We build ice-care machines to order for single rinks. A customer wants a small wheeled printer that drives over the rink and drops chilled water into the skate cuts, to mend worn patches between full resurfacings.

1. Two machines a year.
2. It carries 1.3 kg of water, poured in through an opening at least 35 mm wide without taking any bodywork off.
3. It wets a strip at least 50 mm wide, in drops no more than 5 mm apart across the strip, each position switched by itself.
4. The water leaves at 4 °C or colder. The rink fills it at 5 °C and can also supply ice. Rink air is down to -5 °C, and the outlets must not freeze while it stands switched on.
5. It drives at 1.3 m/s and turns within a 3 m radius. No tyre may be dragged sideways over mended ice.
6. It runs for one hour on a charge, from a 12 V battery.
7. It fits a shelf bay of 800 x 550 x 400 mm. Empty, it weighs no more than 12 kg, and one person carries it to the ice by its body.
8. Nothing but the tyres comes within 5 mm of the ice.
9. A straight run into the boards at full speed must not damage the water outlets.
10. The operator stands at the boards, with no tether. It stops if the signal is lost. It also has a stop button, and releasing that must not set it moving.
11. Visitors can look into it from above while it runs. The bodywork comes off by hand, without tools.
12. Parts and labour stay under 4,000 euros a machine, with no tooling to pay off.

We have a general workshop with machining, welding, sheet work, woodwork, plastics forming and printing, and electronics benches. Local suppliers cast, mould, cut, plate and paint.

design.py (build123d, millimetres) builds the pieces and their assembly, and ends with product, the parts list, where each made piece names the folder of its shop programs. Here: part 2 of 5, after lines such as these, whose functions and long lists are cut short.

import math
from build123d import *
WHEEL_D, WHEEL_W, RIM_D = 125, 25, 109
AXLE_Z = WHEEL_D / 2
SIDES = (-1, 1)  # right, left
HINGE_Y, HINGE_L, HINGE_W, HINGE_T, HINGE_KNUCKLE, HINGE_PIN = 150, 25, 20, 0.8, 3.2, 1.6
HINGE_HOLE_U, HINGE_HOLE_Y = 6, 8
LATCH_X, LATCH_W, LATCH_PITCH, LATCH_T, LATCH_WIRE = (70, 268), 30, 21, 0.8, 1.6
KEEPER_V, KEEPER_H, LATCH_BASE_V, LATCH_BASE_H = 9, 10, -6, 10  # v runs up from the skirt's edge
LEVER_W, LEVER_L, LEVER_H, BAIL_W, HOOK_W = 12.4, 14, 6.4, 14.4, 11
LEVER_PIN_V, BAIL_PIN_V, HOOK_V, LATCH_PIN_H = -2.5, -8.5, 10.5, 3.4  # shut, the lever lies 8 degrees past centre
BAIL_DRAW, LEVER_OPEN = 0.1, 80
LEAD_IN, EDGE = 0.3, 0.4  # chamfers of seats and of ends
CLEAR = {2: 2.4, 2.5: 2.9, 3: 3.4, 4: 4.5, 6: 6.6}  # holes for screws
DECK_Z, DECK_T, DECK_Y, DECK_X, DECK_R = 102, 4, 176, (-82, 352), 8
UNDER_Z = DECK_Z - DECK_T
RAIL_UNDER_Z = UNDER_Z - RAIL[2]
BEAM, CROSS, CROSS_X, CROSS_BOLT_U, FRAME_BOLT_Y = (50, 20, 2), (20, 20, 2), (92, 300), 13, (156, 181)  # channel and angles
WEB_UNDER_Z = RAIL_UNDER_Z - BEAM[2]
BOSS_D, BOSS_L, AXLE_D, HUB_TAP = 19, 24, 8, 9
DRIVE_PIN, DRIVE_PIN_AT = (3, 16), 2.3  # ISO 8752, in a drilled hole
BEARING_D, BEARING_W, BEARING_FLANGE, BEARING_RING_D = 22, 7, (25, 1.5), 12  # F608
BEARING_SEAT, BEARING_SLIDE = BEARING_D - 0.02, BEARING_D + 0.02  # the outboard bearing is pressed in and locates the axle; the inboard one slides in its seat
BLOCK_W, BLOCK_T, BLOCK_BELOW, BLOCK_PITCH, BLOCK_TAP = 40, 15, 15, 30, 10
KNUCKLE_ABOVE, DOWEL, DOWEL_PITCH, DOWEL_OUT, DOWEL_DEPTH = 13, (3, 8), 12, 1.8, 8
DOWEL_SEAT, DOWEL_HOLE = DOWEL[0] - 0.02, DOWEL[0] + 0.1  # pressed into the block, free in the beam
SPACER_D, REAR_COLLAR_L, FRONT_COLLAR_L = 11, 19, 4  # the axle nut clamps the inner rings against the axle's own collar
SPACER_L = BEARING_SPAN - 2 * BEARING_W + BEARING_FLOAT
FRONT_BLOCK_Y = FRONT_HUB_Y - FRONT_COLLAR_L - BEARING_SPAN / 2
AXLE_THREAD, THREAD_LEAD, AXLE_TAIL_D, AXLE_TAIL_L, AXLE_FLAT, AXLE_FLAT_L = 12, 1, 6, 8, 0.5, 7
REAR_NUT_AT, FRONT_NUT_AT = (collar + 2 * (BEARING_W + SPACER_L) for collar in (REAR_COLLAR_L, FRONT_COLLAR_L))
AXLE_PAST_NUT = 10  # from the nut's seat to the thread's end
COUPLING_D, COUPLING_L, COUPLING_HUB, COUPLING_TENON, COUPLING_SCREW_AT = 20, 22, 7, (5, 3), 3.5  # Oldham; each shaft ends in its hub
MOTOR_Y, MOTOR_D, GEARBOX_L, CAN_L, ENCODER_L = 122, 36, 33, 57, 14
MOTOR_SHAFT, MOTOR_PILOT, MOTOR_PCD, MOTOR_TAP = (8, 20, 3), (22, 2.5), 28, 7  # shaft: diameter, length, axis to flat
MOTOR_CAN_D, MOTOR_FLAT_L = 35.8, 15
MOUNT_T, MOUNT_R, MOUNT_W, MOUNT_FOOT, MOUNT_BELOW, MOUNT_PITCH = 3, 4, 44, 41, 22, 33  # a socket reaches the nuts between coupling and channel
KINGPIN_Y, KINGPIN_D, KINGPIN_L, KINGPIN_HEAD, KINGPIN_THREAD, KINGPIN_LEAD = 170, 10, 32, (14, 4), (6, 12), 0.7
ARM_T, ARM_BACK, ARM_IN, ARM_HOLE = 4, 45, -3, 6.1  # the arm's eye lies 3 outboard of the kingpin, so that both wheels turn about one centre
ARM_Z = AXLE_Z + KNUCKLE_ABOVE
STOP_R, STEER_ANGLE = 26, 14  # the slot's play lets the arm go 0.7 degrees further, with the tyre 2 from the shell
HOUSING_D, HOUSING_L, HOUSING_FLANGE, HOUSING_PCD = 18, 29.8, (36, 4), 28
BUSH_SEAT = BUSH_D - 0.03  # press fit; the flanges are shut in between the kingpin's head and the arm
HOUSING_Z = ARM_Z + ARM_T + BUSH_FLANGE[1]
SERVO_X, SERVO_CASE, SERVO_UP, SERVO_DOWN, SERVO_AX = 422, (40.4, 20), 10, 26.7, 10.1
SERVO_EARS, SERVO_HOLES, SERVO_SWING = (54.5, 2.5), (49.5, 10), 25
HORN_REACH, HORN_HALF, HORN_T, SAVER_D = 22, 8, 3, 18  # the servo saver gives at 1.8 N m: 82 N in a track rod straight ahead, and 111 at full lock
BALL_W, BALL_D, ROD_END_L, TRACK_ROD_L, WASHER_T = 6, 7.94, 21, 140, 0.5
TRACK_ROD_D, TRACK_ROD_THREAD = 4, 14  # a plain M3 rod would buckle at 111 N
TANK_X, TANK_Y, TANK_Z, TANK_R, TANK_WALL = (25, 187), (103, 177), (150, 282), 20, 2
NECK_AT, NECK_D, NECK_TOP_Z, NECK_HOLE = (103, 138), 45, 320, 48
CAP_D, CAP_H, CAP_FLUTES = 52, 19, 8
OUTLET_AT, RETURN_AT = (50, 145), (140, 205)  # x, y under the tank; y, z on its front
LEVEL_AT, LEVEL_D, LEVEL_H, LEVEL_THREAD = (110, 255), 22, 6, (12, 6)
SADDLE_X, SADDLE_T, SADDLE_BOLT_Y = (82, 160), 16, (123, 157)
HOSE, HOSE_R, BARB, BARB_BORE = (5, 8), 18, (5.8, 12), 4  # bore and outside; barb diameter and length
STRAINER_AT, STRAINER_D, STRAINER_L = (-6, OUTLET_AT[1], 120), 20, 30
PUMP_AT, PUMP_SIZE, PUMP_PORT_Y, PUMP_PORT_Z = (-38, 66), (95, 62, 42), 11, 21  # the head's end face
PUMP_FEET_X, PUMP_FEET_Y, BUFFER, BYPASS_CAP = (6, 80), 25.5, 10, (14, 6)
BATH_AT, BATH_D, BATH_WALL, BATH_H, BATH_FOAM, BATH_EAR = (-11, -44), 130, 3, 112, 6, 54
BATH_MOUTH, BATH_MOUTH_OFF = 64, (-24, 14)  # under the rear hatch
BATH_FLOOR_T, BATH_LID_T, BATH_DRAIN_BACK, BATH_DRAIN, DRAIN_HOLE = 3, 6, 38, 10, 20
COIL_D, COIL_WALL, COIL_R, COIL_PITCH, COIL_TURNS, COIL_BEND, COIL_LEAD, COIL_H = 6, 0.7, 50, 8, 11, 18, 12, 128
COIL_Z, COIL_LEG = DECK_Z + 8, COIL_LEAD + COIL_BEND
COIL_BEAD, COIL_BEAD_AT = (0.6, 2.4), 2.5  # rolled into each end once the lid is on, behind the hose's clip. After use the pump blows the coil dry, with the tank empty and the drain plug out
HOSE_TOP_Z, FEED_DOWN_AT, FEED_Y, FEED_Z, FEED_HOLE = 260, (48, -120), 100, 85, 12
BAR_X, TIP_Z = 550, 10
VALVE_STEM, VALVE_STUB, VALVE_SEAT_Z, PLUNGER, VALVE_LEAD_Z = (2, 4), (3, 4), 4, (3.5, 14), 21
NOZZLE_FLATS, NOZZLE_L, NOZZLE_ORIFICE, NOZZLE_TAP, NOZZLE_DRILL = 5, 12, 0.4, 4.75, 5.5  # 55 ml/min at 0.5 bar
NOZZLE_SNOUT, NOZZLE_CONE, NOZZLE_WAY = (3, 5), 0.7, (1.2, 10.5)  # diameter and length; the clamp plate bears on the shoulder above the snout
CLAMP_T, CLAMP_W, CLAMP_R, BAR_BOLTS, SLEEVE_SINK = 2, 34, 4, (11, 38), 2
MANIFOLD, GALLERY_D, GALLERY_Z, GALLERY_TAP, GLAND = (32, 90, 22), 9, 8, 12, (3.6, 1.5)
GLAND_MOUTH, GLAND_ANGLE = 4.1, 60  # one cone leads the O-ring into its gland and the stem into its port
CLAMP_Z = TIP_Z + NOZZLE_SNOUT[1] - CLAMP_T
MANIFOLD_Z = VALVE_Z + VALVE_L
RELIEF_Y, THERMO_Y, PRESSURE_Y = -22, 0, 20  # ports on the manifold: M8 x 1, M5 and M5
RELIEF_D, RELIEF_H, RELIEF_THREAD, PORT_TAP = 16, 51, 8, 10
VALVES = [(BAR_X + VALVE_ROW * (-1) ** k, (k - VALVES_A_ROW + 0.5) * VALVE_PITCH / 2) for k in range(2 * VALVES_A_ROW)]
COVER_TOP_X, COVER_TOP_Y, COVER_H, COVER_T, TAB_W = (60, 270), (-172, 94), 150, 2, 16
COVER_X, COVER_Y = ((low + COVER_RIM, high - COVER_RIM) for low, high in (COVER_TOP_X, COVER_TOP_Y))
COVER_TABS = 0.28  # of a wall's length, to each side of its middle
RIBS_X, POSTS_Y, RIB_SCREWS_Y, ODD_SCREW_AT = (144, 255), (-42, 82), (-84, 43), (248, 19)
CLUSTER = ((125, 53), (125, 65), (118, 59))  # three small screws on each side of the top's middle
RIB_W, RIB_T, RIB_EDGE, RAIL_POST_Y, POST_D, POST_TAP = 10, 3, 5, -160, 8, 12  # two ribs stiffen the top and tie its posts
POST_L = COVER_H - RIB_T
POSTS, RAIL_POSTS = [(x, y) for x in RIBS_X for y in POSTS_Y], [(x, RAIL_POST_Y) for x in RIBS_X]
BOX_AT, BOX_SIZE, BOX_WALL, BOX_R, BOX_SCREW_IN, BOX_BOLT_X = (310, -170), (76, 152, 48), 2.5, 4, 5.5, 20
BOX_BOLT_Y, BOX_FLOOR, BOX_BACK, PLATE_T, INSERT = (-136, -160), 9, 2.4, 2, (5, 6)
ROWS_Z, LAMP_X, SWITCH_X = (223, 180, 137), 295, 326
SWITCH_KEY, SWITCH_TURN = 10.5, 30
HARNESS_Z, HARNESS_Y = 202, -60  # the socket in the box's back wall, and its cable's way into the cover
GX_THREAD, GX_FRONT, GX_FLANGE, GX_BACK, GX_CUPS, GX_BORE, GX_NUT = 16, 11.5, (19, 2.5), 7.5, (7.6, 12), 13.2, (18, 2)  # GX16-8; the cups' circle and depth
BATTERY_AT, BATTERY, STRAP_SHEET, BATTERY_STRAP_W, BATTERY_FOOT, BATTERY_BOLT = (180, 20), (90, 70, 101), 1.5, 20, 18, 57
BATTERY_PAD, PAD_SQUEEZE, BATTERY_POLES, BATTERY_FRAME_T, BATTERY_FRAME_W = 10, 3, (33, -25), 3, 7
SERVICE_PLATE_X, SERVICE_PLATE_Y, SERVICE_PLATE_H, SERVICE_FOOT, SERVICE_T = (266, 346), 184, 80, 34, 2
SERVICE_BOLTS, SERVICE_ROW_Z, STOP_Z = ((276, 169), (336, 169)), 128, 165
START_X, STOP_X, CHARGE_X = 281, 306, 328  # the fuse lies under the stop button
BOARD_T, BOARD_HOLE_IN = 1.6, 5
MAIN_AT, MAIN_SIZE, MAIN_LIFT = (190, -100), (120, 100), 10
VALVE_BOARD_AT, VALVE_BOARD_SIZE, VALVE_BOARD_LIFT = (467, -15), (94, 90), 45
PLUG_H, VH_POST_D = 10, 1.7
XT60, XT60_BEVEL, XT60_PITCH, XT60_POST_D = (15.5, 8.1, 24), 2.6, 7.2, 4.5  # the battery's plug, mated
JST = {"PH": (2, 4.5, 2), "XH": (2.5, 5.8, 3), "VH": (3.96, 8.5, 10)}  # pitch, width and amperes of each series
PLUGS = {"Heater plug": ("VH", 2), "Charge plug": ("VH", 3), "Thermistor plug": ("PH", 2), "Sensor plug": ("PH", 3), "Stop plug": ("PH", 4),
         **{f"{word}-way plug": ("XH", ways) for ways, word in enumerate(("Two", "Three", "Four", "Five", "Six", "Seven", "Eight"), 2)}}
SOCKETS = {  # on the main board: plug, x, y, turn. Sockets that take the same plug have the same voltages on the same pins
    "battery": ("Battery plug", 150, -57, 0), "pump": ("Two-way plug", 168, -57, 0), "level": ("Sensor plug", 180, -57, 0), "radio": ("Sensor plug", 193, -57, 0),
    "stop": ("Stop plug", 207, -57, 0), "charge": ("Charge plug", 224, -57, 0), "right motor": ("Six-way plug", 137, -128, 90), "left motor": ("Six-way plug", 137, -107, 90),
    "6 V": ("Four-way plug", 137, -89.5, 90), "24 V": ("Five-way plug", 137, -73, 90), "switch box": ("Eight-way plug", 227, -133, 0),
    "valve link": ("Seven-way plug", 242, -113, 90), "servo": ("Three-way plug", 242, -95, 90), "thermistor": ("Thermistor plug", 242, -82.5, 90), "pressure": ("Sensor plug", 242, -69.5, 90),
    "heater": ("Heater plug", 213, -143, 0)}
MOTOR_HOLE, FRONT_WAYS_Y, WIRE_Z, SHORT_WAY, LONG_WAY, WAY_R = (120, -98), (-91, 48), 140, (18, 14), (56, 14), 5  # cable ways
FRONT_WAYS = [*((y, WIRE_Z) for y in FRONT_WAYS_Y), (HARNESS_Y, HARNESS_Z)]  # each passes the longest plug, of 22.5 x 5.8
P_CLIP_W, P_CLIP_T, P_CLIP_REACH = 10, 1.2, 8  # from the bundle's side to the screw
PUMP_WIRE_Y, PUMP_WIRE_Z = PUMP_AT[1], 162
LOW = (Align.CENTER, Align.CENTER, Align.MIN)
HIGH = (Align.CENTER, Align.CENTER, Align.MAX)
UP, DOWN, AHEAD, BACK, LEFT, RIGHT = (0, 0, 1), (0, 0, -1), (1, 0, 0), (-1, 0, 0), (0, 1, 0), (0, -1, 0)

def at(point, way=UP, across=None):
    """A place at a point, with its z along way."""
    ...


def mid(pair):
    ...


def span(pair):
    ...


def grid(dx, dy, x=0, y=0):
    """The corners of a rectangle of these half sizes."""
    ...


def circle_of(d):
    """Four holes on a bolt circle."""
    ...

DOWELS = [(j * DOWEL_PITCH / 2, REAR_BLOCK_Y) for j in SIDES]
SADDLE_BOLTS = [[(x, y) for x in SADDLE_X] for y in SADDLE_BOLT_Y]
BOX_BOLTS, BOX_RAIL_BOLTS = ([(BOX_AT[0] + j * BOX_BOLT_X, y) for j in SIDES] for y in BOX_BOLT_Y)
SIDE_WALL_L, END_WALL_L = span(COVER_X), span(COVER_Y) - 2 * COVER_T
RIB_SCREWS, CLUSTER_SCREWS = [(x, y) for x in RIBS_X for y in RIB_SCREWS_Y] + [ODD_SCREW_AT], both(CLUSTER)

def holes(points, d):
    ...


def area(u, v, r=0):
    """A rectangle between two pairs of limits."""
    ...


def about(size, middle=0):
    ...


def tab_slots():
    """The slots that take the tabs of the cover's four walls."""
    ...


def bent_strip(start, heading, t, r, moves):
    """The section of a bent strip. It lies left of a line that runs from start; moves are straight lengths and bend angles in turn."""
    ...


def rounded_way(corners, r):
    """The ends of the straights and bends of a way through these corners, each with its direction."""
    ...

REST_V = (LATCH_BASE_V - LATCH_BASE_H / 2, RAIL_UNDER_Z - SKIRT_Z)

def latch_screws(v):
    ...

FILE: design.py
# ---- Axles and steering
def make_block(above, dowels=()):
    """The seats of two flanged bearings along z, the tight one at +z; two M4 holes, and those of the dowels, in the face at y = above."""
    with BuildPart() as block:
        with BuildSketch():
            add(area(about(BLOCK_W), (-BLOCK_BELOW, above)))
            Circle(BEARING_SEAT / 2, mode=Mode.SUBTRACT)
        extrude(amount=BLOCK_T / 2, both=True)
        Cylinder(BEARING_SLIDE / 2, BLOCK_T, align=HIGH, mode=Mode.SUBTRACT)
        mouths = block.edges().filter_by(GeomType.CIRCLE).group_by(Axis.Z)
        chamfer(mouths[0] + mouths[-1], LEAD_IN)
        with Locations(*[at((j * BLOCK_PITCH / 2, above, 0), LEFT) for j in SIDES]):
            Hole(4 / 2, BLOCK_TAP)  # M4
            Hole(3.3 / 2, BLOCK_TAP + 2)
        for x, _ in dowels:
            with Locations(at((x, above, 0), LEFT)):
                Hole(DOWEL_SEAT / 2, DOWEL_DEPTH)
    return block.part


def make_bearing_block():
    return make_block(WEB_UNDER_Z - AXLE_Z, DOWELS)


def make_knuckle_block():
    return make_block(KNUCKLE_ABOVE)


AXLE_FIT, TAIL_FIT = AXLE_D - 0.01, AXLE_TAIL_D - 0.02


def make_axle(collar, nut_at, driven):
    """z = 0 between the collar and the wheel's boss, z outward."""
    end = -nut_at - AXLE_PAST_NUT
    with BuildPart() as axle:
        with Locations((0, 0, BOSS_L)):
            Cylinder(AXLE_FIT / 2, BOSS_L - end - AXLE_THREAD, align=HIGH)
        Cylinder(SPACER_D / 2, collar, align=HIGH)
        with Locations((0, 0, end)):
            Cylinder(AXLE_D / 2, AXLE_THREAD, align=LOW)  # M8
        chamfer(axle.edges().group_by(Axis.Z)[0], THREAD_LEAD)
        chamfer(axle.edges().group_by(Axis.Z)[-1], EDGE)
        with Locations((0, 0, BOSS_L)):
            Hole(4 / 2, HUB_TAP)  # M4, for the screw that keeps the wheel on
            Hole(3.3 / 2, HUB_TAP + 2)
        if driven:
            with Locations((0, 0, end)):
                Cylinder(TAIL_FIT / 2, AXLE_TAIL_L, align=HIGH)
            chamfer(axle.edges().group_by(Axis.Z)[0], EDGE)
            with Locations((AXLE_TAIL_D - AXLE_FLAT, 0, end - AXLE_TAIL_L + AXLE_FLAT_L)):
                Box(AXLE_TAIL_D, AXLE_TAIL_D, AXLE_TAIL_L, align=HIGH, mode=Mode.SUBTRACT)  # flat for the coupling's screw
        with Locations(at((0, 0, DRIVE_PIN_AT), AHEAD)):
            Hole(DRIVE_PIN[0] / 2)
    return axle.part


def make_rear_axle():
    return make_axle(REAR_COLLAR_L, REAR_NUT_AT, True)


def make_front_axle():
    return make_axle(FRONT_COLLAR_L, FRONT_NUT_AT, False)


def make_sleeve(d, bore, length):
    with BuildPart() as sleeve:
        Cylinder(d / 2, length, align=LOW)
        Hole(bore / 2)
    return sleeve.part


SPACER_BORE = AXLE_D + 0.1


def make_axle_spacer():
    return make_sleeve(SPACER_D, SPACER_BORE, SPACER_L)


MOUNT_DROP = WEB_UNDER_Z - AXLE_Z
MOUNT_FOLD = dict(start=(MOUNT_DROP - MOUNT_T, MOUNT_FOOT), heading=270, t=MOUNT_T, r=MOUNT_R,
                  moves=(MOUNT_FOOT - MOUNT_T - MOUNT_R, -90, MOUNT_DROP + MOUNT_BELOW - MOUNT_T - MOUNT_R))


def make_motor_bracket():
    """The motor's axis is z and its face lies on z = 0; the foot is at +y and points away from the motor."""
    with BuildPart() as bracket:
        with BuildSketch(Plane.YZ):
            add(bent_strip(**MOUNT_FOLD))
        extrude(amount=MOUNT_W / 2, both=True)
        Hole(MOTOR_PILOT[0] / 2 + 0.1, 2 * MOUNT_T)
        with Locations(*circle_of(MOTOR_PCD)):
            Hole(CLEAR[3] / 2, 2 * MOUNT_T)
        with Locations(*[at((j * MOUNT_PITCH / 2, MOUNT_DROP, FRAME_BOLT_Y[0] - MOTOR_Y), LEFT) for j in SIDES]):
            Hole(CLEAR[4] / 2, 2 * MOUNT_T)
    return bracket.part


KNUCKLE_SCREWS = [(j * BLOCK_PITCH / 2, FRONT_BLOCK_Y - KINGPIN_Y) for j in SIDES]


def make_steering_arm():
    """The left arm about its kingpin; turned over, it is the right one."""
    lobe = [(STOP_R * math.cos(a), STOP_R * math.sin(a)) for a in (math.radians(j * STEER_ANGLE) for j in (-1, 0, 1))]
    outer = FRONT_BLOCK_Y - KINGPIN_Y + BLOCK_T / 2
    with BuildPart() as arm:
        with BuildSketch() as outline:
            Polygon((STOP_R + 8, -14), (STOP_R + 8, 14), (BLOCK_W / 2 + 1, outer), (-BLOCK_W / 2 - 1, outer), (-BLOCK_W / 2 - 1, 8),
                    (-ARM_BACK - 6, -ARM_IN + 7), (-ARM_BACK - 6, -ARM_IN - 4), (-10, -14), align=None)
            fillet(outline.vertices(), 4)
            SlotArc(Edge.make_three_point_arc(*lobe), CLEAR[6], mode=Mode.SUBTRACT)  # the steering stop runs in this slot
            Circle(ARM_HOLE / 2, mode=Mode.SUBTRACT)
            add(holes(KNUCKLE_SCREWS, CLEAR[4]), mode=Mode.SUBTRACT)
            add(holes([(-ARM_BACK, -ARM_IN)], 3), mode=Mode.SUBTRACT)  # M3
        extrude(amount=ARM_T / 2, both=True)
    return arm.part


KINGPIN_FIT = KINGPIN_D - 0.05


def make_kingpin():
    with BuildPart() as pin:
        with BuildSketch(Plane.XY.offset(KINGPIN_L)):
            RegularPolygon(KINGPIN_HEAD[0] / 2, 6, major_radius=False)
        extrude(amount=KINGPIN_HEAD[1])
        Cylinder(KINGPIN_FIT / 2, KINGPIN_L, align=LOW)
        chamfer(pin.edges().group_by(Axis.Z)[0], LEAD_IN)
        Cylinder(KINGPIN_THREAD[0] / 2, KINGPIN_THREAD[1], align=HIGH)  # M6
        chamfer(pin.edges().group_by(Axis.Z)[0], KINGPIN_LEAD)
    return pin.part


def make_track_rod():
    """Each end is threaded for a rod end and its nut."""
    with BuildPart() as rod:
        with Locations((0, 0, -TRACK_ROD_THREAD)):
            Cylinder(TRACK_ROD_D / 2, TRACK_ROD_L - 2 * TRACK_ROD_THREAD, align=HIGH)
        with Locations((0, 0, 0), (0, 0, TRACK_ROD_THREAD - TRACK_ROD_L)):
            Cylinder(3 / 2, TRACK_ROD_THREAD, align=HIGH)  # M3
        ends = rod.edges().filter_by(GeomType.CIRCLE).group_by(Axis.Z)
        chamfer(ends[0] + ends[-1], LEAD_IN)
    return rod.part


HOUSING_SPIGOT = RAIL_UNDER_Z - HOUSING_FLANGE[1] - HOUSING_Z  # the flange bears under the rail


def make_kingpin_housing():
    with BuildPart() as housing:
        Cylinder(HOUSING_D / 2, HOUSING_L, align=LOW)
        with Locations((0, 0, HOUSING_SPIGOT)):
            Cylinder(HOUSING_FLANGE[0] / 2, HOUSING_FLANGE[1], align=LOW)
        Hole(BUSH_SEAT / 2)
        ends = housing.edges().filter_by(GeomType.CIRCLE).group_by(Axis.Z)
        chamfer(ends[0] + ends[-1], LEAD_IN)
        with Locations(*circle_of(HOUSING_PCD)):
            Hole(CLEAR[3] / 2)
    return housing.part


# ---- Water
SADDLE_H, SADDLE_LIP = TANK_Z[0] - DECK_Z, 8


def make_tank_saddle():
    """Printed lying flat: x runs across the tank, y up."""
    with BuildPart() as saddle:
        with BuildSketch():
            add(area(about(span(TANK_Y) - 6), (0, SADDLE_H + SADDLE_LIP), 2))
            add(area(about(span(TANK_Y) + 0.6), (SADDLE_H, SADDLE_H + 3 * TANK_R), TANK_R + 0.3), mode=Mode.SUBTRACT)
            add(area(about(18, mid(SADDLE_BOLT_Y) - mid(TANK_Y)), (8, SADDLE_H - 8), 5), mode=Mode.SUBTRACT)
        extrude(amount=SADDLE_T / 2, both=True)
        with BuildSketch(Plane.XZ):
            with Locations(*[(y - mid(TANK_Y), 0) for y in SADDLE_BOLT_Y]):
                Circle(CLEAR[4] / 2)
                Rectangle(CLEAR[4] / 2, CLEAR[4] / 2, rotation=45, align=Align.MIN)  # a teardrop, to print without support
        extrude(amount=-SADDLE_H - SADDLE_LIP, mode=Mode.SUBTRACT)
    return saddle.part


def make_bath_floor():
    with BuildPart() as floor:
        with BuildSketch():
            RectangleRounded(2 * BATH_EAR + 26, 2 * BATH_EAR + 26, 20)
            add(holes(grid(BATH_EAR, BATH_EAR), CLEAR[4]), mode=Mode.SUBTRACT)
            add(holes([(-BATH_DRAIN_BACK, 0)], BATH_DRAIN), mode=Mode.SUBTRACT)
        extrude(amount=BATH_FLOOR_T)
    return floor.part


def make_bath_wall():
    return make_sleeve(BATH_D, BATH_D - 2 * BATH_WALL, BATH_H)


def make_bath_lid():
    with BuildPart() as lid:
        with BuildSketch():
            Circle(BATH_D / 2 + BATH_FOAM)
            add(holes([BATH_MOUTH_OFF], BATH_MOUTH), mode=Mode.SUBTRACT)
            add(holes([(COIL_R, j * COIL_LEG) for j in SIDES], COIL_D + 0.2), mode=Mode.SUBTRACT)
        extrude(amount=BATH_LID_T)
    return lid.part


def make_cooling_coil(beaded=True):
    rise, bore = COIL_PITCH * COIL_TURNS, COIL_D / 2 - COIL_WALL
    with BuildPart() as coil:
        with BuildSketch(Plane((0, COIL_R, 0), z_dir=BACK)) as ring:
            Circle(COIL_D / 2)
            Circle(bore, mode=Mode.SUBTRACT)
        sweep(path=Edge.make_helix(COIL_PITCH, rise, COIL_R).rotate(Axis.Z, 90), is_frenet=True)
        for j, z in ((1, 0), (-1, rise)):  # the two legs
            with BuildLine() as leg:
                FilletPolyline((0, COIL_R, z), (j * COIL_LEG, COIL_R, z), (j * COIL_LEG, COIL_R, COIL_H), radius=COIL_BEND)
            with BuildSketch(Plane((0, COIL_R, z), z_dir=BACK)):
                add(ring.sketch_local)
            sweep(path=leg.line)
        if beaded:
            (high, wide), middle = COIL_BEAD, (Align.CENTER,) * 3
            with Locations(*[(j * COIL_LEG, COIL_R, COIL_H - COIL_BEAD_AT) for j in SIDES]):
                add(make_pin(COIL_D + 2 * high, wide, middle))
                add(make_pin(2 * (bore + high), wide - 2 * COIL_WALL, middle), mode=Mode.SUBTRACT)
                Cylinder(bore, wide, mode=Mode.SUBTRACT)
    return coil.part


VALVE_PORTS = [(x - BAR_X, y) for x, y in VALVES]
VALVE_PORT_D = VALVE_STEM[0] + 0.1
CLAMP_SLEEVE = (7, 4.5, MANIFOLD_Z + SLEEVE_SINK - CLAMP_Z - CLAMP_T)
SLEEVE_SEAT = CLAMP_SLEEVE[0] + 0.1


def make_manifold():
    with BuildPart() as manifold:
        Box(*MANIFOLD, align=LOW)
        with Locations(at((0, 0, GALLERY_Z), LEFT)):
            Hole(GALLERY_D / 2)
        with Locations(*[at((0, s * MANIFOLD[1] / 2, GALLERY_Z), (0, s, 0)) for s in SIDES]):
            Hole(10 / 2, GALLERY_TAP)  # M10 x 1, for the feed and the drain plug
        with Locations(*[at((x, y, 0), DOWN) for x, y in VALVE_PORTS]):
            CounterBoreHole(VALVE_PORT_D / 2, GLAND[0] / 2, GLAND[1], GALLERY_Z - 1)
            CounterSinkHole(VALVE_PORT_D / 2, GLAND_MOUTH / 2, GALLERY_Z - 1, GLAND_ANGLE)
        for y, d in ((RELIEF_Y, RELIEF_THREAD), (THERMO_Y, 5), (PRESSURE_Y, 5)):
            with Locations((0, y, MANIFOLD[2])):
                Hole(d / 2, MANIFOLD[2] - GALLERY_Z)  # tapped
        with Locations(*[at((x, y, 0), DOWN) for x, y in grid(*BAR_BOLTS)]):
            CounterBoreHole(CLEAR[4] / 2, SLEEVE_SEAT / 2, SLEEVE_SINK, MANIFOLD[2])  # each clamp sleeve stands in its seat
    return manifold.part


def make_clamp_plate():
    """Holds the valves up by their nozzles' shoulders, and spreads the heater's warmth to them."""
    with BuildPart() as plate:
        with BuildSketch():
            RectangleRounded(CLAMP_W, MANIFOLD[1], CLAMP_R)
        extrude(amount=CLAMP_T)
        with Locations(*VALVE_PORTS):
            Hole(CLEAR[3] / 2)
        with Locations(*grid(*BAR_BOLTS)):
            Hole(CLEAR[4] / 2)
    return plate.part


def make_clamp_sleeve():
    return make_sleeve(*CLAMP_SLEEVE)


def make_nozzle():
    """Screwed onto its valve on the bench, with the valve in a collet."""
    (snout, shoulder), (way, depth), floor = NOZZLE_SNOUT, NOZZLE_WAY, NOZZLE_L - NOZZLE_DRILL
    with BuildPart() as nozzle:
        with BuildSketch(Plane.XY.offset(shoulder)):
            RegularPolygon(NOZZLE_FLATS / 2, 6, major_radius=False)
        extrude(amount=NOZZLE_L - shoulder)
        Cylinder(snout / 2, shoulder, align=LOW)
        chamfer(nozzle.edges().group_by(Axis.Z)[0], NOZZLE_CONE)  # leads into the clamp plate
        with BuildSketch(Plane.XZ):
            Polygon((0, NOZZLE_L - depth - 0.3 * way), (way / 2, NOZZLE_L - depth), (way / 2, floor), (2.5 / 2, floor), (2.5 / 2, NOZZLE_L - NOZZLE_TAP),
                    (3 / 2, NOZZLE_L - NOZZLE_TAP), (3 / 2, NOZZLE_L), (0, NOZZLE_L), align=None)  # M3
        revolve(axis=Axis.Z, mode=Mode.SUBTRACT)
        Hole(NOZZLE_ORIFICE / 2)
    return nozzle.part


# ---- Cover, switch box and electrics
def make_cover_top():
    with BuildPart() as top:
        with BuildSketch():
            add(area(COVER_TOP_X, COVER_TOP_Y))
            add(tab_slots(), mode=Mode.SUBTRACT)
            for points, d in ((POSTS + RAIL_POSTS, 4), (RIB_SCREWS, 3), (CLUSTER_SCREWS, 2.5)):
                add(holes(points, CLEAR[d]), mode=Mode.SUBTRACT)
        extrude(amount=COVER_T)
    return top.part


def make_rib(x, lobes):
    """A bar under the cover's top, over three posts; lobes are the groups of screws that stand beside it."""
    def near(points):
        return [p for p in points if abs(p[0] - x) < span(RIBS_X) / 2]

    with BuildPart() as rib:
        with BuildSketch():
            add(area(about(RIB_W, x), (RAIL_POST_Y - RIB_EDGE, POSTS_Y[1] + RIB_EDGE), 3))
            for xs, ys in (zip(*lobe) for lobe in lobes):
                add(area((min(xs) - RIB_EDGE, x + RIB_W / 2), (min(ys) - RIB_EDGE, max(ys) + RIB_EDGE), 3))
        extrude(amount=RIB_T)
        for points, d in ((POSTS + RAIL_POSTS, CLEAR[4]), (RIB_SCREWS, 3), (CLUSTER_SCREWS, 2.5)):  # M3 and M2.5
            for point in near(points):
                with Locations(point):
                    Hole(d / 2)
    return rib.part


def make_rear_rib():
    return make_rib(RIBS_X[0], [[(x, s * y) for x, y in CLUSTER] for s in SIDES])


def make_front_rib():
    return make_rib(RIBS_X[1], [[ODD_SCREW_AT]])


def make_wall(length, ways=()):
    """A wall of the cover with tabs above and below; ways are the middle, height, width and depth of its cable slots."""
    with BuildPart() as wall:
        with BuildSketch():
            add(area(about(length), (0, COVER_H)))
            for j in SIDES:
                add(area(about(TAB_W, j * COVER_TABS * length), (1 - DECK_T, COVER_H + COVER_T)))
            for u, z, w, h in ways:
                add(area(about(w, u), about(h, z - DECK_Z), WAY_R), mode=Mode.SUBTRACT)
        extrude(amount=COVER_T / 2, both=True)
    return wall.part


def make_cover_right_wall():
    return make_wall(SIDE_WALL_L)


def make_cover_left_wall():
    return make_wall(SIDE_WALL_L, [(LEVEL_AT[0] - mid(COVER_X), WIRE_Z, *SHORT_WAY)])


def make_cover_rear_wall():
    return make_wall(END_WALL_L, [(PUMP_WIRE_Y - mid(COVER_Y), PUMP_WIRE_Z, *SHORT_WAY)])


def make_cover_front_wall():
    return make_wall(END_WALL_L, [(y - mid(COVER_Y), z, *LONG_WAY) for y, z in FRONT_WAYS])


def make_cover_post():
    with BuildPart() as post:
        Cylinder(POST_D / 2, POST_L, align=LOW)
        chamfer(post.edges().filter_by(GeomType.CIRCLE), LEAD_IN)
        with Locations(at((0, 0, POST_L)), at((0, 0, 0), DOWN)):
            Hole(4 / 2, POST_TAP)  # M4
            Hole(3.3 / 2, POST_TAP + 2)
    return post.part


BOX_Z = DECK_Z + BOX_SIZE[1] / 2
BOX_SCREWS = grid(BOX_SIZE[0] / 2 - BOX_SCREW_IN, BOX_SIZE[1] / 2 - BOX_SCREW_IN)


def make_switch_box():
    """Open at z = 0, where the switch plate lies; y is up."""
    with BuildPart() as box:
        with BuildSketch():
            RectangleRounded(*BOX_SIZE[:2], BOX_R)
        extrude(amount=-BOX_SIZE[2])
        with BuildSketch():
            add(area(about(BOX_SIZE[0] - 2 * BOX_WALL), (BOX_FLOOR - BOX_SIZE[1] / 2, BOX_SIZE[1] / 2 - BOX_WALL)))
            with Locations(*BOX_SCREWS):
                RectangleRounded(8, 8, 2, mode=Mode.SUBTRACT)  # corner bosses
        extrude(amount=BOX_BACK - BOX_SIZE[2], mode=Mode.SUBTRACT)
        with Locations(*BOX_SCREWS):
            Hole(2.3 / 2, 10)
        with Locations(*[at((x - BOX_AT[0], -BOX_SIZE[1] / 2, BOX_AT[1] - y), RIGHT) for x, y in BOX_BOLTS + BOX_RAIL_BOLTS]):
            Hole(INSERT[0] / 2, BOX_FLOOR)  # for heat-set inserts
        with Locations((0, HARNESS_Z - BOX_Z)):
            Hole(GX_THREAD / 2 + 0.2)  # GX16 panel socket
    return box.part


def make_switch_plate():
    with BuildPart() as plate:
        with BuildSketch():
            RectangleRounded(*BOX_SIZE[:2], BOX_R)
            add(holes(BOX_SCREWS, CLEAR[3]), mode=Mode.SUBTRACT)
            add(holes([(LAMP_X - BOX_AT[0], z - BOX_Z) for z in ROWS_Z], 12.2), mode=Mode.SUBTRACT)
            add(holes([(SWITCH_X - BOX_AT[0], z - BOX_Z) for z in ROWS_Z], 10.2), mode=Mode.SUBTRACT)
            add(holes([(SWITCH_X - BOX_AT[0], z - BOX_Z - SWITCH_KEY) for z in ROWS_Z], 3), mode=Mode.SUBTRACT)  # for the switches' lugs
        extrude(amount=PLATE_T)
    return plate.part

BATTERY_STRAP_H = BATTERY[2] - BATTERY_FRAME_T + BATTERY_PAD - PAD_SQUEEZE
BATTERY_STRAP_IN = BATTERY[0] + 1
BATTERY_STRAP_END = BATTERY_STRAP_IN / 2 + STRAP_SHEET + BATTERY_FOOT
BATTERY_FLANK = (BATTERY_FOOT - STRAP_SHEET, 90, BATTERY_STRAP_H - 3 * STRAP_SHEET, -90)
BATTERY_FOLD = dict(start=(-BATTERY_STRAP_END, 0), heading=0, t=STRAP_SHEET, r=STRAP_SHEET, moves=(*BATTERY_FLANK, BATTERY_STRAP_IN - 2 * STRAP_SHEET, *BATTERY_FLANK[::-1]))


def make_battery_strap():
    with BuildPart() as strap:
        with BuildSketch(Plane.XZ):
            add(bent_strip(**BATTERY_FOLD))
        extrude(amount=BATTERY_STRAP_W / 2, both=True)
        with GridLocations(2 * BATTERY_BOLT, 0, 2, 1):
            Hole(CLEAR[4] / 2, 2 * STRAP_SHEET)
    return strap.part


def make_battery_frame():
    with BuildPart() as frame:
        with BuildSketch():
            RectangleRounded(*(v + 2 * BATTERY_FRAME_W for v in BATTERY[:2]), BATTERY_FRAME_W)
            RectangleRounded(2 * BATTERY_STRAP_END, BATTERY_STRAP_W, 2)
            RectangleRounded(*(v + 0.5 for v in BATTERY[:2]), 2, mode=Mode.SUBTRACT)
            with GridLocations(2 * BATTERY_BOLT, 0, 2, 1):
                Circle(CLEAR[4] / 2, mode=Mode.SUBTRACT)
        extrude(amount=BATTERY_FRAME_T)
    return frame.part


def make_battery_pad():
    with BuildPart() as pad:
        with BuildSketch():
            RectangleRounded(BATTERY[0] - 10, BATTERY_STRAP_W, 2)
        extrude(amount=BATTERY_PAD)
    return pad.part


SERVICE_FOLD = dict(start=(-SERVICE_FOOT, 0), heading=0, t=SERVICE_T, r=SERVICE_T, moves=(SERVICE_FOOT - 2 * SERVICE_T, 90, SERVICE_PLATE_H - 2 * SERVICE_T))
SERVICE_HOLES = ((STOP_X, STOP_Z, 16.2), (START_X, SERVICE_ROW_Z, 12.2), (STOP_X, SERVICE_ROW_Z, 12.2), (CHARGE_X, SERVICE_ROW_Z, 8.2))


def make_service_plate():
    """Its origin is in the middle of its outer corner."""
    with BuildPart() as plate:
        with BuildSketch(Plane.YZ):
            add(bent_strip(**SERVICE_FOLD))
        extrude(amount=span(SERVICE_PLATE_X) / 2, both=True)
        with Locations(*[(x - mid(SERVICE_PLATE_X), y - SERVICE_PLATE_Y) for x, y in SERVICE_BOLTS]):
            Hole(CLEAR[4] / 2, 2 * SERVICE_T)
        for x, z, d in SERVICE_HOLES:
            with Locations(at((x - mid(SERVICE_PLATE_X), 0, z - DECK_Z), LEFT)):
                Hole(d / 2, 2 * SERVICE_T)
    return plate.part


def make_board(size, *posts):
    """Posts are the places and the diameter of the power plugs' holes."""
    with BuildPart() as board:
        with BuildSketch():
            Rectangle(*size)
            with GridLocations(*(v - 2 * BOARD_HOLE_IN for v in size), 2, 2):
                Circle(3.2 / 2, mode=Mode.SUBTRACT)
            for points, d in posts:
                add(holes(points, d), mode=Mode.SUBTRACT)
        extrude(amount=BOARD_T)
    return board.part


def make_main_board():
    def row(socket, pitch, ways):
        _, x, y, _ = SOCKETS[socket]
        return [(x - MAIN_AT[0] + (k - (ways - 1) / 2) * pitch, y - MAIN_AT[1]) for k in range(ways)]

    wide = [p for socket in ("charge", "heater") for series, ways in [PLUGS[SOCKETS[socket][0]]] for p in row(socket, JST[series][0], ways)]
    return make_board(MAIN_SIZE, (wide, VH_POST_D), (row("battery", XT60_PITCH, 2), XT60_POST_D))


def make_valve_board():
    return make_board(VALVE_BOARD_SIZE)


# ---- Standard parts
BUTTON_HEADS = {2.5: (4.7, 1.4, 1.5), 3: (5.7, 1.65, 2), 4: (7.6, 2.2, 2.5)}  # ISO 7380: diameter, height, key
CAP_HEADS = {3: (5.5, 3, 2.5), 4: (7, 4, 3), 6: (10, 6, 5)}  # ISO 4762
NUTS = {2: (4, 1.6), 2.5: (5, 2), 3: (5.5, 2.4), 4: (7, 3.2), 6: (10, 5.2), 8: (13, 6.8)}  # ISO 4032: flats, height
COLLARS = {2: 0.6, 2.5: 0.75, 3: 1.6, 4: 1.8, 6: 1.8, 8: 2.4}  # ISO 10511: height of the collar round the nylon ring


def hexagon(flats, height, z=0):
    with BuildPart(mode=Mode.PRIVATE) as prism:
        with BuildSketch(Plane.XY.offset(z)):
            RegularPolygon(flats / 2, 6, major_radius=False)
        extrude(amount=height)
    return prism.part


def make_button_screw(d, length):
    head, high, key = BUTTON_HEADS[d]
    with BuildPart() as screw:
        Cylinder(head / 2, high * 0.25, align=LOW)
        with Locations((0, 0, high * 0.25)):
            Cone(head / 2, head * 0.26, high * 0.75, align=LOW)
        Cylinder(d / 2, length, align=HIGH)
        add(hexagon(key, high, high * 0.3), mode=Mode.SUBTRACT)
    return screw.part


def make_cap_screw(d, length):
    head, high, key = CAP_HEADS[d]
    with BuildPart() as screw:
        Cylinder(head / 2, high, align=LOW)
        Cylinder(d / 2, length, align=HIGH)
        add(hexagon(key, high, high * 0.45), mode=Mode.SUBTRACT)
    return screw.part


def make_pan_screw(d, length, head, high):
    with BuildPart() as screw:
        Cylinder(head / 2, high, align=LOW)
        chamfer(screw.edges().group_by(Axis.Z)[-1], high * 0.5)
        Cylinder(d / 2, length, align=HIGH)
        with Locations(Location((0, 0, high)), Location((0, 0, high), (0, 0, 90))):
            Box(head * 0.5, head * 0.12, high * 0.6, align=HIGH, mode=Mode.SUBTRACT)
    return screw.part


def make_set_screw():
    with BuildPart() as screw:
        Cylinder(4 / 2, 5, align=HIGH)
        chamfer(screw.edges().group_by(Axis.Z)[0], 0.45)
        add(hexagon(2, -2), mode=Mode.SUBTRACT)
    return screw.part


def make_hex_bush(flats, height, bore):
    with BuildPart() as nut:
        add(hexagon(flats, height))
        Hole(bore / 2)
    return nut.part


def make_nut(d):
    return make_hex_bush(*NUTS[d], d)


def make_lock_nut(d):
    flats, height = NUTS[d]
    with BuildPart() as nut:
        add(hexagon(flats, height))
        with Locations((0, 0, height)):
            Cone(0.47 * flats, 0.4 * flats, COLLARS[d], align=LOW)
        Hole(d / 2)
    return nut.part


def make_standoff(d, length, deep):
    flats = NUTS[d][0]
    with BuildPart() as standoff:
        Cylinder(0.59 * flats, length, align=LOW)
        chamfer(standoff.edges().filter_by(GeomType.CIRCLE), 0.08 * flats)
        with BuildSketch():
            RegularPolygon(flats / 2, 6, major_radius=False, rotation=30)
        extrude(amount=length, mode=Mode.INTERSECT)
        with Locations((0, 0, 0), (0, 0, length - deep)):
            Cylinder(d / 2, deep, align=LOW, mode=Mode.SUBTRACT)
    return standoff.part


def make_insert():
    with BuildPart() as insert:
        Cylinder(INSERT[0] / 2, INSERT[1], align=HIGH)
        Hole(4 / 2)
    return insert.part


def make_pin(d, length, align=LOW):
    with BuildPart() as pin:
        Cylinder(d / 2, length, align=align)
        chamfer(pin.edges().filter_by(GeomType.CIRCLE), 0.3)
    return pin.part


def make_drive_pin():
    d, length = DRIVE_PIN
    with BuildPart() as pin:
        Cylinder(d / 2, length, align=LOW)
        chamfer(pin.edges().filter_by(GeomType.CIRCLE), 0.6, 0.3)
        Hole(d / 2 - 0.6)
        with Locations((0, -d / 2)):
            Box(0.36, d, length, align=LOW, mode=Mode.SUBTRACT)
    return pin.part


def make_grommet():
    """The panel lies between z = 0 and z = -2."""
    bore, flange, lip, panel = 9, 16, 2, 2
    with BuildPart() as grommet:
        with Locations((0, 0, lip / 2), (0, 0, -panel - lip / 2)):
            Cylinder(flange / 2, lip)
        fillet(grommet.edges(), 0.4 * lip)
        Cylinder(FEED_HOLE / 2, panel, align=HIGH)
        Hole(bore / 2)
        fillet(grommet.edges().filter_by(GeomType.CIRCLE).filter_by(lambda e: abs(e.radius - bore / 2) < 0.01), 0.2 * lip)
    return grommet.part


def make_edge_trim(way):
    """A channel of rubber laid round a cable way in 2 mm sheet."""
    with BuildPart() as trim:
        with BuildSketch(Plane.XY.offset(-COVER_T / 2 - 1), Plane.XY.offset(COVER_T / 2)):
            RectangleRounded(way[0] + 4, way[1] + 4, WAY_R + 2)
        extrude(amount=1)
        with BuildSketch():
            RectangleRounded(*way, WAY_R)
        extrude(amount=COVER_T / 2, both=True)
        with BuildSketch():
            RectangleRounded(way[0] - 2, way[1] - 2, WAY_R - 1)
        extrude(amount=2 * COVER_T, both=True, mode=Mode.SUBTRACT)
    return trim.part


P_CLIP_LEGS = 2 * P_CLIP_T + 0.2


def make_p_clip(d):
    """The cable runs along y above the origin, and the screw is at +x."""
    t, screw = P_CLIP_T, d / 2 + P_CLIP_REACH
    loop, bend, axis, upper, end = (d + t) / 2, 1 + t / 2, d / 2 + t, P_CLIP_LEGS - t / 2, screw + P_CLIP_W / 2
    fall = math.degrees(math.asin((axis - upper - bend) / (loop + bend)))
    knee = (loop + bend) * math.cos(math.radians(fall))
    with BuildPart() as clip:
        with BuildLine(Plane.XZ) as path:
            Line((end, t / 2), (0, t / 2))
            CenterArc((0, axis), loop, -90, -270 - fall)
            CenterArc((knee, upper + bend), bend, 180 - fall, 90 + fall)
            Line((knee, upper), (end, upper))
        with BuildSketch(Plane((end, 0, t / 2), x_dir=LEFT, z_dir=BACK)):
            Rectangle(P_CLIP_W, t)
        sweep(path=path.line)
        with Locations((screw, 0)):
            Cylinder(4.4 / 2, 10, mode=Mode.SUBTRACT)
        fillet(clip.edges().filter_by(Axis.Z).group_by(Axis.X)[-1], 0.4 * P_CLIP_W)
    return clip.part


def make_o_ring():
    with BuildPart() as ring:
        Torus(VALVE_STEM[0] / 2 + 0.5, 0.5)
    return ring.part


def make_hinge_leaf(side):
    knuckle = HINGE_L / 3
    with BuildPart() as leaf:
        with BuildSketch():
            add(area(sorted((side * (HINGE_KNUCKLE / 2 + 0.2), side * HINGE_W / 2)), about(HINGE_L), 0.4))
            add(holes([(side * HINGE_HOLE_U, j * HINGE_HOLE_Y) for j in SIDES], 2.3), mode=Mode.SUBTRACT)
        extrude(amount=HINGE_T)
        for y in ((0,) if side > 0 else (-knuckle, knuckle)):
            wide = knuckle - 0.15 * (side > 0)
            with Locations((side * (HINGE_KNUCKLE / 4 + 0.2), y)):
                Box(HINGE_KNUCKLE / 2 + 0.4, wide, HINGE_T, align=LOW)
            with Locations(at((0, y, HINGE_KNUCKLE / 2), LEFT)):
                Cylinder(HINGE_KNUCKLE / 2, wide)
        with Locations(at((0, 0, HINGE_KNUCKLE / 2), LEFT)):
            Cylinder(HINGE_PIN / 2 + 0.03 * (side > 0), HINGE_L, mode=Mode.SUBTRACT if side > 0 else Mode.ADD)
    return leaf.part


def make_latch_plate(v, height):
    with BuildPart() as plate:
        with BuildSketch():
            add(area(about(LATCH_W), about(height, v), 3))
            add(holes(latch_screws(v), CLEAR[2.5]), mode=Mode.SUBTRACT)
        extrude(amount=LATCH_T)
    return plate.part


def make_keeper():
    """The latch's catch plate. It and the latch's parts have the origin of the shell rest."""
    seat, lip = HOOK_V - LATCH_WIRE / 2 + BAIL_DRAW, LATCH_T + LATCH_WIRE + 0.1
    with BuildPart() as keeper:
        add(make_latch_plate(KEEPER_V, KEEPER_H))
        with BuildSketch(Plane.ZY):
            add(area((0, lip + 1), (seat - 1, seat)))
            add(area((lip, lip + 1), (seat - 1, seat + 2)))
        extrude(amount=HOOK_W / 2, both=True)
    return keeper.part


def make_latch_base():
    with BuildPart() as base:
        add(make_latch_plate(LATCH_BASE_V, LATCH_BASE_H))
        with BuildSketch(Plane.ZY):
            add(area((0, LATCH_PIN_H), about(3, LEVER_PIN_V)))
            add(holes([(LATCH_PIN_H, LEVER_PIN_V)], 3.6))
        extrude(amount=LEVER_W / 2 - LATCH_T - 0.1, both=True)
        with Locations(at((0, LEVER_PIN_V, LATCH_PIN_H), AHEAD)):
            Cylinder(LATCH_WIRE / 2, LEVER_W)  # pivot
    return base.part


def make_latch_lever():
    web = LEVER_H - LATCH_T
    with BuildPart() as lever:
        with BuildSketch(Plane.ZY) as cheek:
            Polygon((LATCH_T, 0), (LATCH_T, REST_V[0]), (web, -LEVER_L), (LEVER_H, -LEVER_L), (LEVER_H, 0), align=None)
            fillet(cheek.vertices().group_by(Axis.Y)[-1].sort_by(Axis.X)[0], -LEVER_PIN_V)
            add(holes([(LATCH_PIN_H, v) for v in (LEVER_PIN_V, BAIL_PIN_V)], LATCH_WIRE + 0.06), mode=Mode.SUBTRACT)
        extrude(amount=LEVER_W / 2, both=True)
        Box(LEVER_W - 2 * LATCH_T, 3 * LEVER_L, web, align=LOW, mode=Mode.SUBTRACT)
    return lever.part


def make_latch_bail():
    low, high = Vector(0, BAIL_PIN_V, LATCH_PIN_H), Vector(0, HOOK_V, LATCH_T + LATCH_WIRE / 2)
    with BuildSketch(Plane((low + high) / 2, AHEAD, Vector(AHEAD).cross(high - low))) as loop:
        RectangleRounded(BAIL_W, (high - low).length, 1)
    with BuildPart() as bail:
        with BuildSketch(Plane(low, z_dir=AHEAD)):
            Circle(LATCH_WIRE / 2)
        sweep(path=loop.sketch.wire())
    return bail.part


def make_wheel_centre():
    """A dished disc with a ribbed back and a slot for the drive pin; z = 0 at the boss's inner end."""
    bore, boss, rim, top = AXLE_D / 2 + 0.02, BOSS_D / 2, RIM_D / 2, WHEEL_W + 1
    with BuildPart() as centre:
        with BuildSketch(Plane.XZ):
            Polygon((bore, 0), (boss, 0), (boss, 18), (rim - 3, 18), (rim - 3, 1), (rim, 1), (rim, top), (rim - 3, top), (rim - 5, top - 4.5),
                    (boss + 2, top - 5), (boss, BOSS_L), (bore, BOSS_L), align=None)
        revolve(axis=Axis.Z)
        with Locations((0, 0, 7)):
            with PolarLocations(mid((boss, rim - 3)), 6):
                Box(rim - boss - 1, 2, 12, align=LOW)  # ribs
        Box(BOSS_D + 2, DRIVE_PIN[0] + 0.1, DRIVE_PIN_AT + 1.7, align=LOW, mode=Mode.SUBTRACT)
    return centre.part


def make_tyre():
    with BuildPart() as tyre:
        with Locations((0, 0, 1)):
            Cylinder(WHEEL_D / 2, WHEEL_W, align=LOW)
        fillet(tyre.edges().filter_by(GeomType.CIRCLE), 3)
        Hole(RIM_D / 2)
    return tyre.part


def make_flanged_ring(d, length, bore, flange):
    """z = 0 under the flange; the body runs to -z."""
    with BuildPart() as ring:
        Cylinder(d / 2, length - flange[1], align=HIGH)
        chamfer(ring.edges().group_by(Axis.Z)[0], 0.3)
        Cylinder(flange[0] / 2, flange[1], align=LOW)
        Hole(bore / 2)
    return ring.part


def make_bearing_outer():
    return make_flanged_ring(BEARING_D, BEARING_W, BEARING_RING_D + 0.1, BEARING_FLANGE)


def make_bearing_inner():
    with BuildPart() as ring:
        with Locations((0, 0, BEARING_FLANGE[1])):
            Cylinder(BEARING_RING_D / 2, BEARING_W, align=HIGH)
        Hole(AXLE_D / 2)
    return ring.part


def make_coupling_hub(bore, turn):
    """z = 0 at its outer end; its tenon slides in the disc."""
    width, height = COUPLING_TENON
    with BuildPart() as hub:
        Cylinder(COUPLING_D / 2, COUPLING_HUB + height, align=LOW)
        with Locations(Location((0, 0, COUPLING_HUB), (0, 0, turn))):
            with GridLocations(COUPLING_D + width, 0, 2, 1):
                Box(COUPLING_D, COUPLING_D, height, align=LOW, mode=Mode.SUBTRACT)
        Hole(bore / 2)
        with Locations(at((COUPLING_D / 2, 0, COUPLING_SCREW_AT), AHEAD)):
            Hole(4 / 2, COUPLING_D / 2)
    return hub.part


def make_coupling_disc():
    width, height = COUPLING_TENON
    length = COUPLING_L - 2 * COUPLING_HUB
    with BuildPart() as disc:
        Cylinder(COUPLING_D / 2, length)
        with Locations(Location((0, 0, -length / 2)), Location((0, 0, length / 2), (0, 0, 90))):
            Box(width, COUPLING_D + 1, 2 * height + 0.4, mode=Mode.SUBTRACT)
    return disc.part


MOTOR_PLUG_AT, MOTOR_PLUG_OFF = GEARBOX_L + CAN_L + ENCODER_L + 4.5, MOTOR_CAN_D * 0.2


def make_gearbox():
    with BuildPart() as box:
        Cylinder(MOTOR_D / 2, GEARBOX_L, align=HIGH)
        chamfer(box.edges(), 0.4)
        with BuildSketch(Plane.XY.offset(-MOTOR_TAP - 1), Plane.XY.offset(2 - GEARBOX_L)):
            Circle(MOTOR_D / 2)
            Circle(MOTOR_D / 2 - 0.4, mode=Mode.SUBTRACT)
        extrude(amount=0.5, mode=Mode.SUBTRACT)  # joints of front cover, ring gear and motor flange
        Cylinder(MOTOR_PILOT[0] / 2, MOTOR_PILOT[1], align=LOW)
        with Locations(*circle_of(MOTOR_PCD)):
            Hole(3 / 2, MOTOR_TAP)
        Cylinder(MOTOR_SHAFT[0] / 2 + 0.1, 2 * MOTOR_TAP, mode=Mode.SUBTRACT)
    return box.part


def make_drive_motor():
    end = -GEARBOX_L - CAN_L
    with BuildPart() as motor:
        with Locations((0, 0, end)):
            Cylinder(MOTOR_CAN_D / 2, CAN_L, align=LOW)
        fillet(motor.edges().group_by(Axis.Z)[0], MOTOR_CAN_D * 0.03)
        with Locations((0, 0, end + CAN_L * 0.45)):
            Cylinder(MOTOR_CAN_D / 2 + 0.08, CAN_L * 0.6)  # flux ring
        with Locations((0, 0, end)):
            Cylinder(MOTOR_CAN_D * 0.45, ENCODER_L, align=HIGH)  # encoder under its cap
        with Locations((0, -MOTOR_PLUG_OFF, -MOTOR_PLUG_AT)):
            Box(15, 5, 5, align=LOW)  # six-way plug
            Box(13, 3.6, 7, mode=Mode.SUBTRACT)
    return motor.part


def make_motor_shaft():
    d, length, flat = MOTOR_SHAFT
    with BuildPart() as shaft:
        with Locations((0, 0, -MOTOR_TAP)):
            Cylinder(d / 2, length + MOTOR_TAP, align=LOW)
        chamfer(shaft.edges().group_by(Axis.Z)[-1], 0.4)
        with Locations((flat + d / 2, 0, length)):
            Box(d, d, MOTOR_FLAT_L, align=HIGH, mode=Mode.SUBTRACT)
    return shaft.part


SERVO_COLLAR, SPLINE = (13, 1.6), (5.9, 3.8)
SPLINE_Z = SERVO_UP + SERVO_COLLAR[1]
SERVO_Z = UNDER_Z + SERVO_EARS[1]
HORN_Z, SAVER_SEAT_Z, SPLINE_TAP = SERVO_Z - ARM_Z, SPLINE_Z + SPLINE[1] + 1.6, 6


def make_servo_case():
    middle = SERVO_AX - SERVO_CASE[0] / 2
    with BuildPart() as case:
        with BuildSketch(Plane.XY.offset(-SERVO_DOWN)):
            add(area(about(SERVO_CASE[0], middle), about(SERVO_CASE[1]), 1))
        extrude(amount=SERVO_DOWN + SERVO_UP)
        with BuildSketch():
            add(area(about(SERVO_EARS[0], middle), about(SERVO_CASE[1]), 1.6))
            add(holes(grid(SERVO_HOLES[0] / 2, SERVO_HOLES[1] / 2, middle), 4.4), mode=Mode.SUBTRACT)
        extrude(amount=SERVO_EARS[1])
        Cylinder(SERVO_COLLAR[0] / 2, SPLINE_Z, align=LOW)
        with Locations((0, 0, SPLINE_Z)):
            Hole(SPLINE[0] / 2 + 0.05, 5)
    return case.part


def spline():
    """The section of a servo's shaft, with 25 teeth."""
    with BuildSketch(mode=Mode.PRIVATE) as section:
        Circle(SPLINE[0] / 2)
        with PolarLocations(SPLINE[0] / 2, 25):
            Rectangle(0.4, 0.4, rotation=45, mode=Mode.SUBTRACT)
    return section.sketch


def make_servo_output():
    with BuildPart() as output:
        with Locations((0, 0, SPLINE_Z)):
            Cylinder(SPLINE[0] / 2, 5, align=HIGH)
        with BuildSketch(Plane.XY.offset(SPLINE_Z)):
            add(spline())
        extrude(amount=SPLINE[1])
        with Locations((0, 0, SPLINE_Z + SPLINE[1])):
            Hole(3 / 2, SPLINE_TAP)
    return output.part


def make_servo_saver():
    """Its splined hub drives its two-hole horn through a C-spring; the three are drawn as one"""
    with BuildPart() as saver:
        with Locations((0, 0, HORN_Z)):
            Cylinder(SAVER_D / 2 - 2, HORN_Z - SPLINE_Z - 0.5, align=HIGH)
        with BuildSketch(Plane.XY.offset(SPLINE_Z + 2)):
            Circle(SAVER_D / 2)
            add(area((-SAVER_D, 0), about(3)), mode=Mode.SUBTRACT)
        extrude(amount=7)
        with BuildSketch(Plane.XY.offset(HORN_Z)) as horn:
            Polygon((0, -5), (HORN_REACH + 4, -HORN_HALF - 5), (HORN_REACH + 4, HORN_HALF + 5), (0, 5), align=None)
            fillet(horn.vertices().group_by(Axis.X)[-1], 3)
            add(holes([(HORN_REACH, j * HORN_HALF) for j in SIDES], 3), mode=Mode.SUBTRACT)
        extrude(amount=-HORN_T)
        with BuildSketch(Plane.XY.offset(SPLINE_Z)):
            add(spline())
        extrude(amount=SPLINE[1], mode=Mode.SUBTRACT)
        with Locations((0, 0, HORN_Z)):
            CounterBoreHole(CLEAR[3] / 2, 3.5, HORN_Z - SAVER_SEAT_Z)
    return saver.part


def make_rod_end():
    with BuildPart() as body:
        with Locations(at((0, 0, 0), LEFT)):
            Cylinder(6, 4.5)
        with Locations((0, 0, -ROD_END_L)):
            Cylinder(3.25, ROD_END_L - 5, align=LOW)
            add(hexagon(7, 3))
            Cylinder(3 / 2, 10, align=LOW, mode=Mode.SUBTRACT)
        Sphere(BALL_D / 2 + 0.03, mode=Mode.SUBTRACT)
    return body.part


def make_rod_end_ball():
    with BuildPart() as ball:
        Sphere(BALL_D / 2)
        Box(BALL_D, BALL_W, BALL_D, mode=Mode.INTERSECT)
        with Locations(at((0, 0, 0), LEFT)):
            Hole(3 / 2)
    return ball.part


def barb(place):
    """A hose tail standing on a place."""
    with BuildPart(mode=Mode.PRIVATE) as tail:
        with Locations(place):
            Cylinder(BARB[0] / 2, BARB[1], align=LOW)
    return tail.part


def waterway(place, depth):
    """The bore of a hose tail, to this depth behind its foot."""
    with BuildPart(mode=Mode.PRIVATE) as bore:
        with Locations(place * Pos(0, 0, -depth)):
            Cylinder(BARB_BORE / 2, depth + BARB[1], align=LOW)
    return bore.part


TANK_AT = Vector(mid(TANK_X), mid(TANK_Y), TANK_Z[0])
TANK_BOLTS = [(x - TANK_AT.X, y - TANK_AT.Y) for row in SADDLE_BOLTS for x, y in row]
LEVEL_PORT = at((LEVEL_AT[0] - TANK_AT.X, -span(TANK_Y) / 2, LEVEL_AT[1] - TANK_AT.Z), RIGHT)
TANK_INSERT = 11
NECK_OFF = (NECK_AT[0] - TANK_AT.X, NECK_AT[1] - TANK_AT.Y)


def make_tank():
    size = (span(TANK_X), span(TANK_Y), span(TANK_Z))
    tails = (at((OUTLET_AT[0] - TANK_AT.X, OUTLET_AT[1] - TANK_AT.Y, 0), DOWN), at((size[0] / 2, RETURN_AT[0] - TANK_AT.Y, RETURN_AT[1] - TANK_AT.Z), AHEAD))
    with BuildPart(mode=Mode.PRIVATE) as room:
        with Locations((0, 0, TANK_WALL)):
            Box(*(v - 2 * TANK_WALL for v in size), align=LOW)
        fillet(room.edges(), TANK_R - TANK_WALL)
        with Locations((*NECK_OFF, size[2] / 2)):
            Cylinder(NECK_D / 2 - TANK_WALL, NECK_TOP_Z, align=LOW)
        with Locations(*TANK_BOLTS):
            Cylinder(5, TANK_INSERT + 3, align=LOW, mode=Mode.SUBTRACT)  # bosses of the moulded-in nuts
        with Locations(LEVEL_PORT):
            Cylinder(LEVEL_D / 2, LEVEL_THREAD[1], align=HIGH, mode=Mode.SUBTRACT)
    with BuildPart() as tank:
        Box(*size, align=LOW)
        fillet(tank.edges(), TANK_R)
        with Locations((*NECK_OFF, size[2] / 2)):
            Cylinder(NECK_D / 2, NECK_TOP_Z - TANK_AT.Z - size[2] / 2, align=LOW)
        add(room.part, mode=Mode.SUBTRACT)
        for tail in tails:
            add(barb(tail))
            add(waterway(tail, 2 * TANK_WALL), mode=Mode.SUBTRACT)
        with Locations(*TANK_BOLTS):
            Hole(4 / 2, TANK_INSERT)
        with Locations(LEVEL_PORT):
            Hole(LEVEL_THREAD[0] / 2, LEVEL_THREAD[1] + 1)
    return tank.part


def make_filler_cap():
    """z = 0 where it seats on the neck."""
    with BuildPart() as cap:
        with BuildSketch(Plane.XY.offset(4)):
            Circle(CAP_D / 2)
            with PolarLocations(CAP_D / 2 + 13.8, CAP_FLUTES):
                Circle(15, mode=Mode.SUBTRACT)
        extrude(amount=-CAP_H)
        Cylinder(NECK_D / 2, CAP_H, align=HIGH, mode=Mode.SUBTRACT)
        Hole(0.5)  # vent
    return cap.part


def make_level_sensor():
    d, length = LEVEL_THREAD
    with BuildPart() as sensor:
        Cylinder(LEVEL_D / 2, LEVEL_H, align=LOW)
        fillet(sensor.edges().group_by(Axis.Z)[-1], 2)
        Cylinder(d / 2, length, align=HIGH)
        with Locations((0, 0, -length)):
            Cone(0.5, 4, 3.5, align=HIGH)  # prism
    return sensor.part


def make_strainer():
    with BuildPart() as strainer:
        Cylinder(STRAINER_D / 2, STRAINER_L)
        chamfer(strainer.edges().filter_by(GeomType.CIRCLE), 3)
        Cylinder(STRAINER_D / 2 - 2, STRAINER_L - 8, mode=Mode.SUBTRACT)
        for tail in (at((0, 0, STRAINER_L / 2)), at((0, 0, -STRAINER_L / 2), DOWN)):
            add(barb(tail))
            add(waterway(tail, 5), mode=Mode.SUBTRACT)
    return strainer.part


PUMP_HEAD, PUMP_FOOT_T, PUMP_MOTOR_D = (34, 40), 3, 32


def make_pump():
    length, width, height = PUMP_SIZE
    with BuildPart() as pump:
        with BuildSketch():
            add(area((0, length), about(width), 4))
            add(holes([(x, s * PUMP_FEET_Y) for x in PUMP_FEET_X for s in SIDES], CLEAR[4]), mode=Mode.SUBTRACT)
        extrude(amount=PUMP_FOOT_T)
        with BuildSketch():
            add(area((0, PUMP_HEAD[0]), about(PUMP_HEAD[1]), 4))
        extrude(amount=height)
        with Locations(at((PUMP_HEAD[0], 0, PUMP_PORT_Z), AHEAD)):
            Cylinder(PUMP_MOTOR_D / 2, length - PUMP_HEAD[0], align=LOW)
        with Locations((PUMP_HEAD[0] / 2, 0, height)):
            Cylinder(BYPASS_CAP[0] / 2, BYPASS_CAP[1], align=LOW)  # over the bypass valve's spring
        with Locations((10, 0, PUMP_PORT_Z)):
            Box(8, 2 * PUMP_PORT_Y + 6, 16, mode=Mode.SUBTRACT)  # the diaphragm's chamber
        for tail in [at((0, s * PUMP_PORT_Y, PUMP_PORT_Z), BACK) for s in SIDES]:
            add(barb(tail))
            add(waterway(tail, 8), mode=Mode.SUBTRACT)
    return pump.part


def make_buffer():
    with BuildPart() as buffer:
        Cylinder(BUFFER / 2, BUFFER, align=LOW)
        with Locations((0, 0, BUFFER / 2)):
            Cylinder(4 / 2, 3 * BUFFER)
    return buffer.part


def make_bung(hole, oversize, ring=0):
    """With a pull ring of this size, or else a tab."""
    with BuildPart() as bung:
        Cylinder((hole + oversize) / 2, 6, align=HIGH)
        chamfer(bung.edges().group_by(Axis.Z)[0], 1)
        Cylinder(hole / 2 + 3, 3, align=LOW)
        if ring:
            Box(4, 6, 8, align=LOW)
            with Locations(at((0, 0, 6 + ring / 2), AHEAD)):
                Torus(ring / 2 - 2, 2.2)
        else:
            Box(10, hole / 2, 18, align=LOW)
    return bung.part


def make_hose(corners):
    """A length of hose as it is laid; its origin is at its first end."""
    marks = rounded_way([Vector(c) - Vector(corners[0]) for c in corners], HOSE_R)
    with BuildPart() as hose:
        with BuildLine() as way:
            for k, ((a, heading), (b, _)) in enumerate(zip(marks, marks[1:])):
                TangentArc(a, b, tangent=heading) if k % 2 else Line(a, b)
        with BuildSketch(Plane(marks[0][0], z_dir=marks[0][1])):
            Circle(HOSE[1] / 2)
            Circle(HOSE[0] / 2, mode=Mode.SUBTRACT)
        sweep(path=way.line)
    return hose.part


def make_hose_clip():
    with BuildPart() as clip:
        Cylinder(HOSE[1] / 2 + 0.5, 4)
        with Locations((HOSE[1] / 2 + 1, 0)):
            Box(2.5, 2.5, 4)  # the crimped ear
        Hole(HOSE[1] / 2 - 0.1)
    return clip.part


def make_port_part(thread, reach, flats, hex_h, d=0, height=0, tail=False):
    """What screws into the manifold: z = 0 on the port's face, with a hexagon, a round body and a hose tail."""
    with BuildPart() as part:
        Cylinder(thread / 2, reach, align=HIGH)
        add(hexagon(flats, hex_h))
        if d:
            with Locations((0, 0, hex_h)):
                Cylinder(d / 2, height - hex_h, align=LOW)
        if tail:
            top = at((0, 0, height or hex_h))
            add(barb(top))
            add(waterway(top, (height or hex_h) + reach), mode=Mode.SUBTRACT)
    return part.part
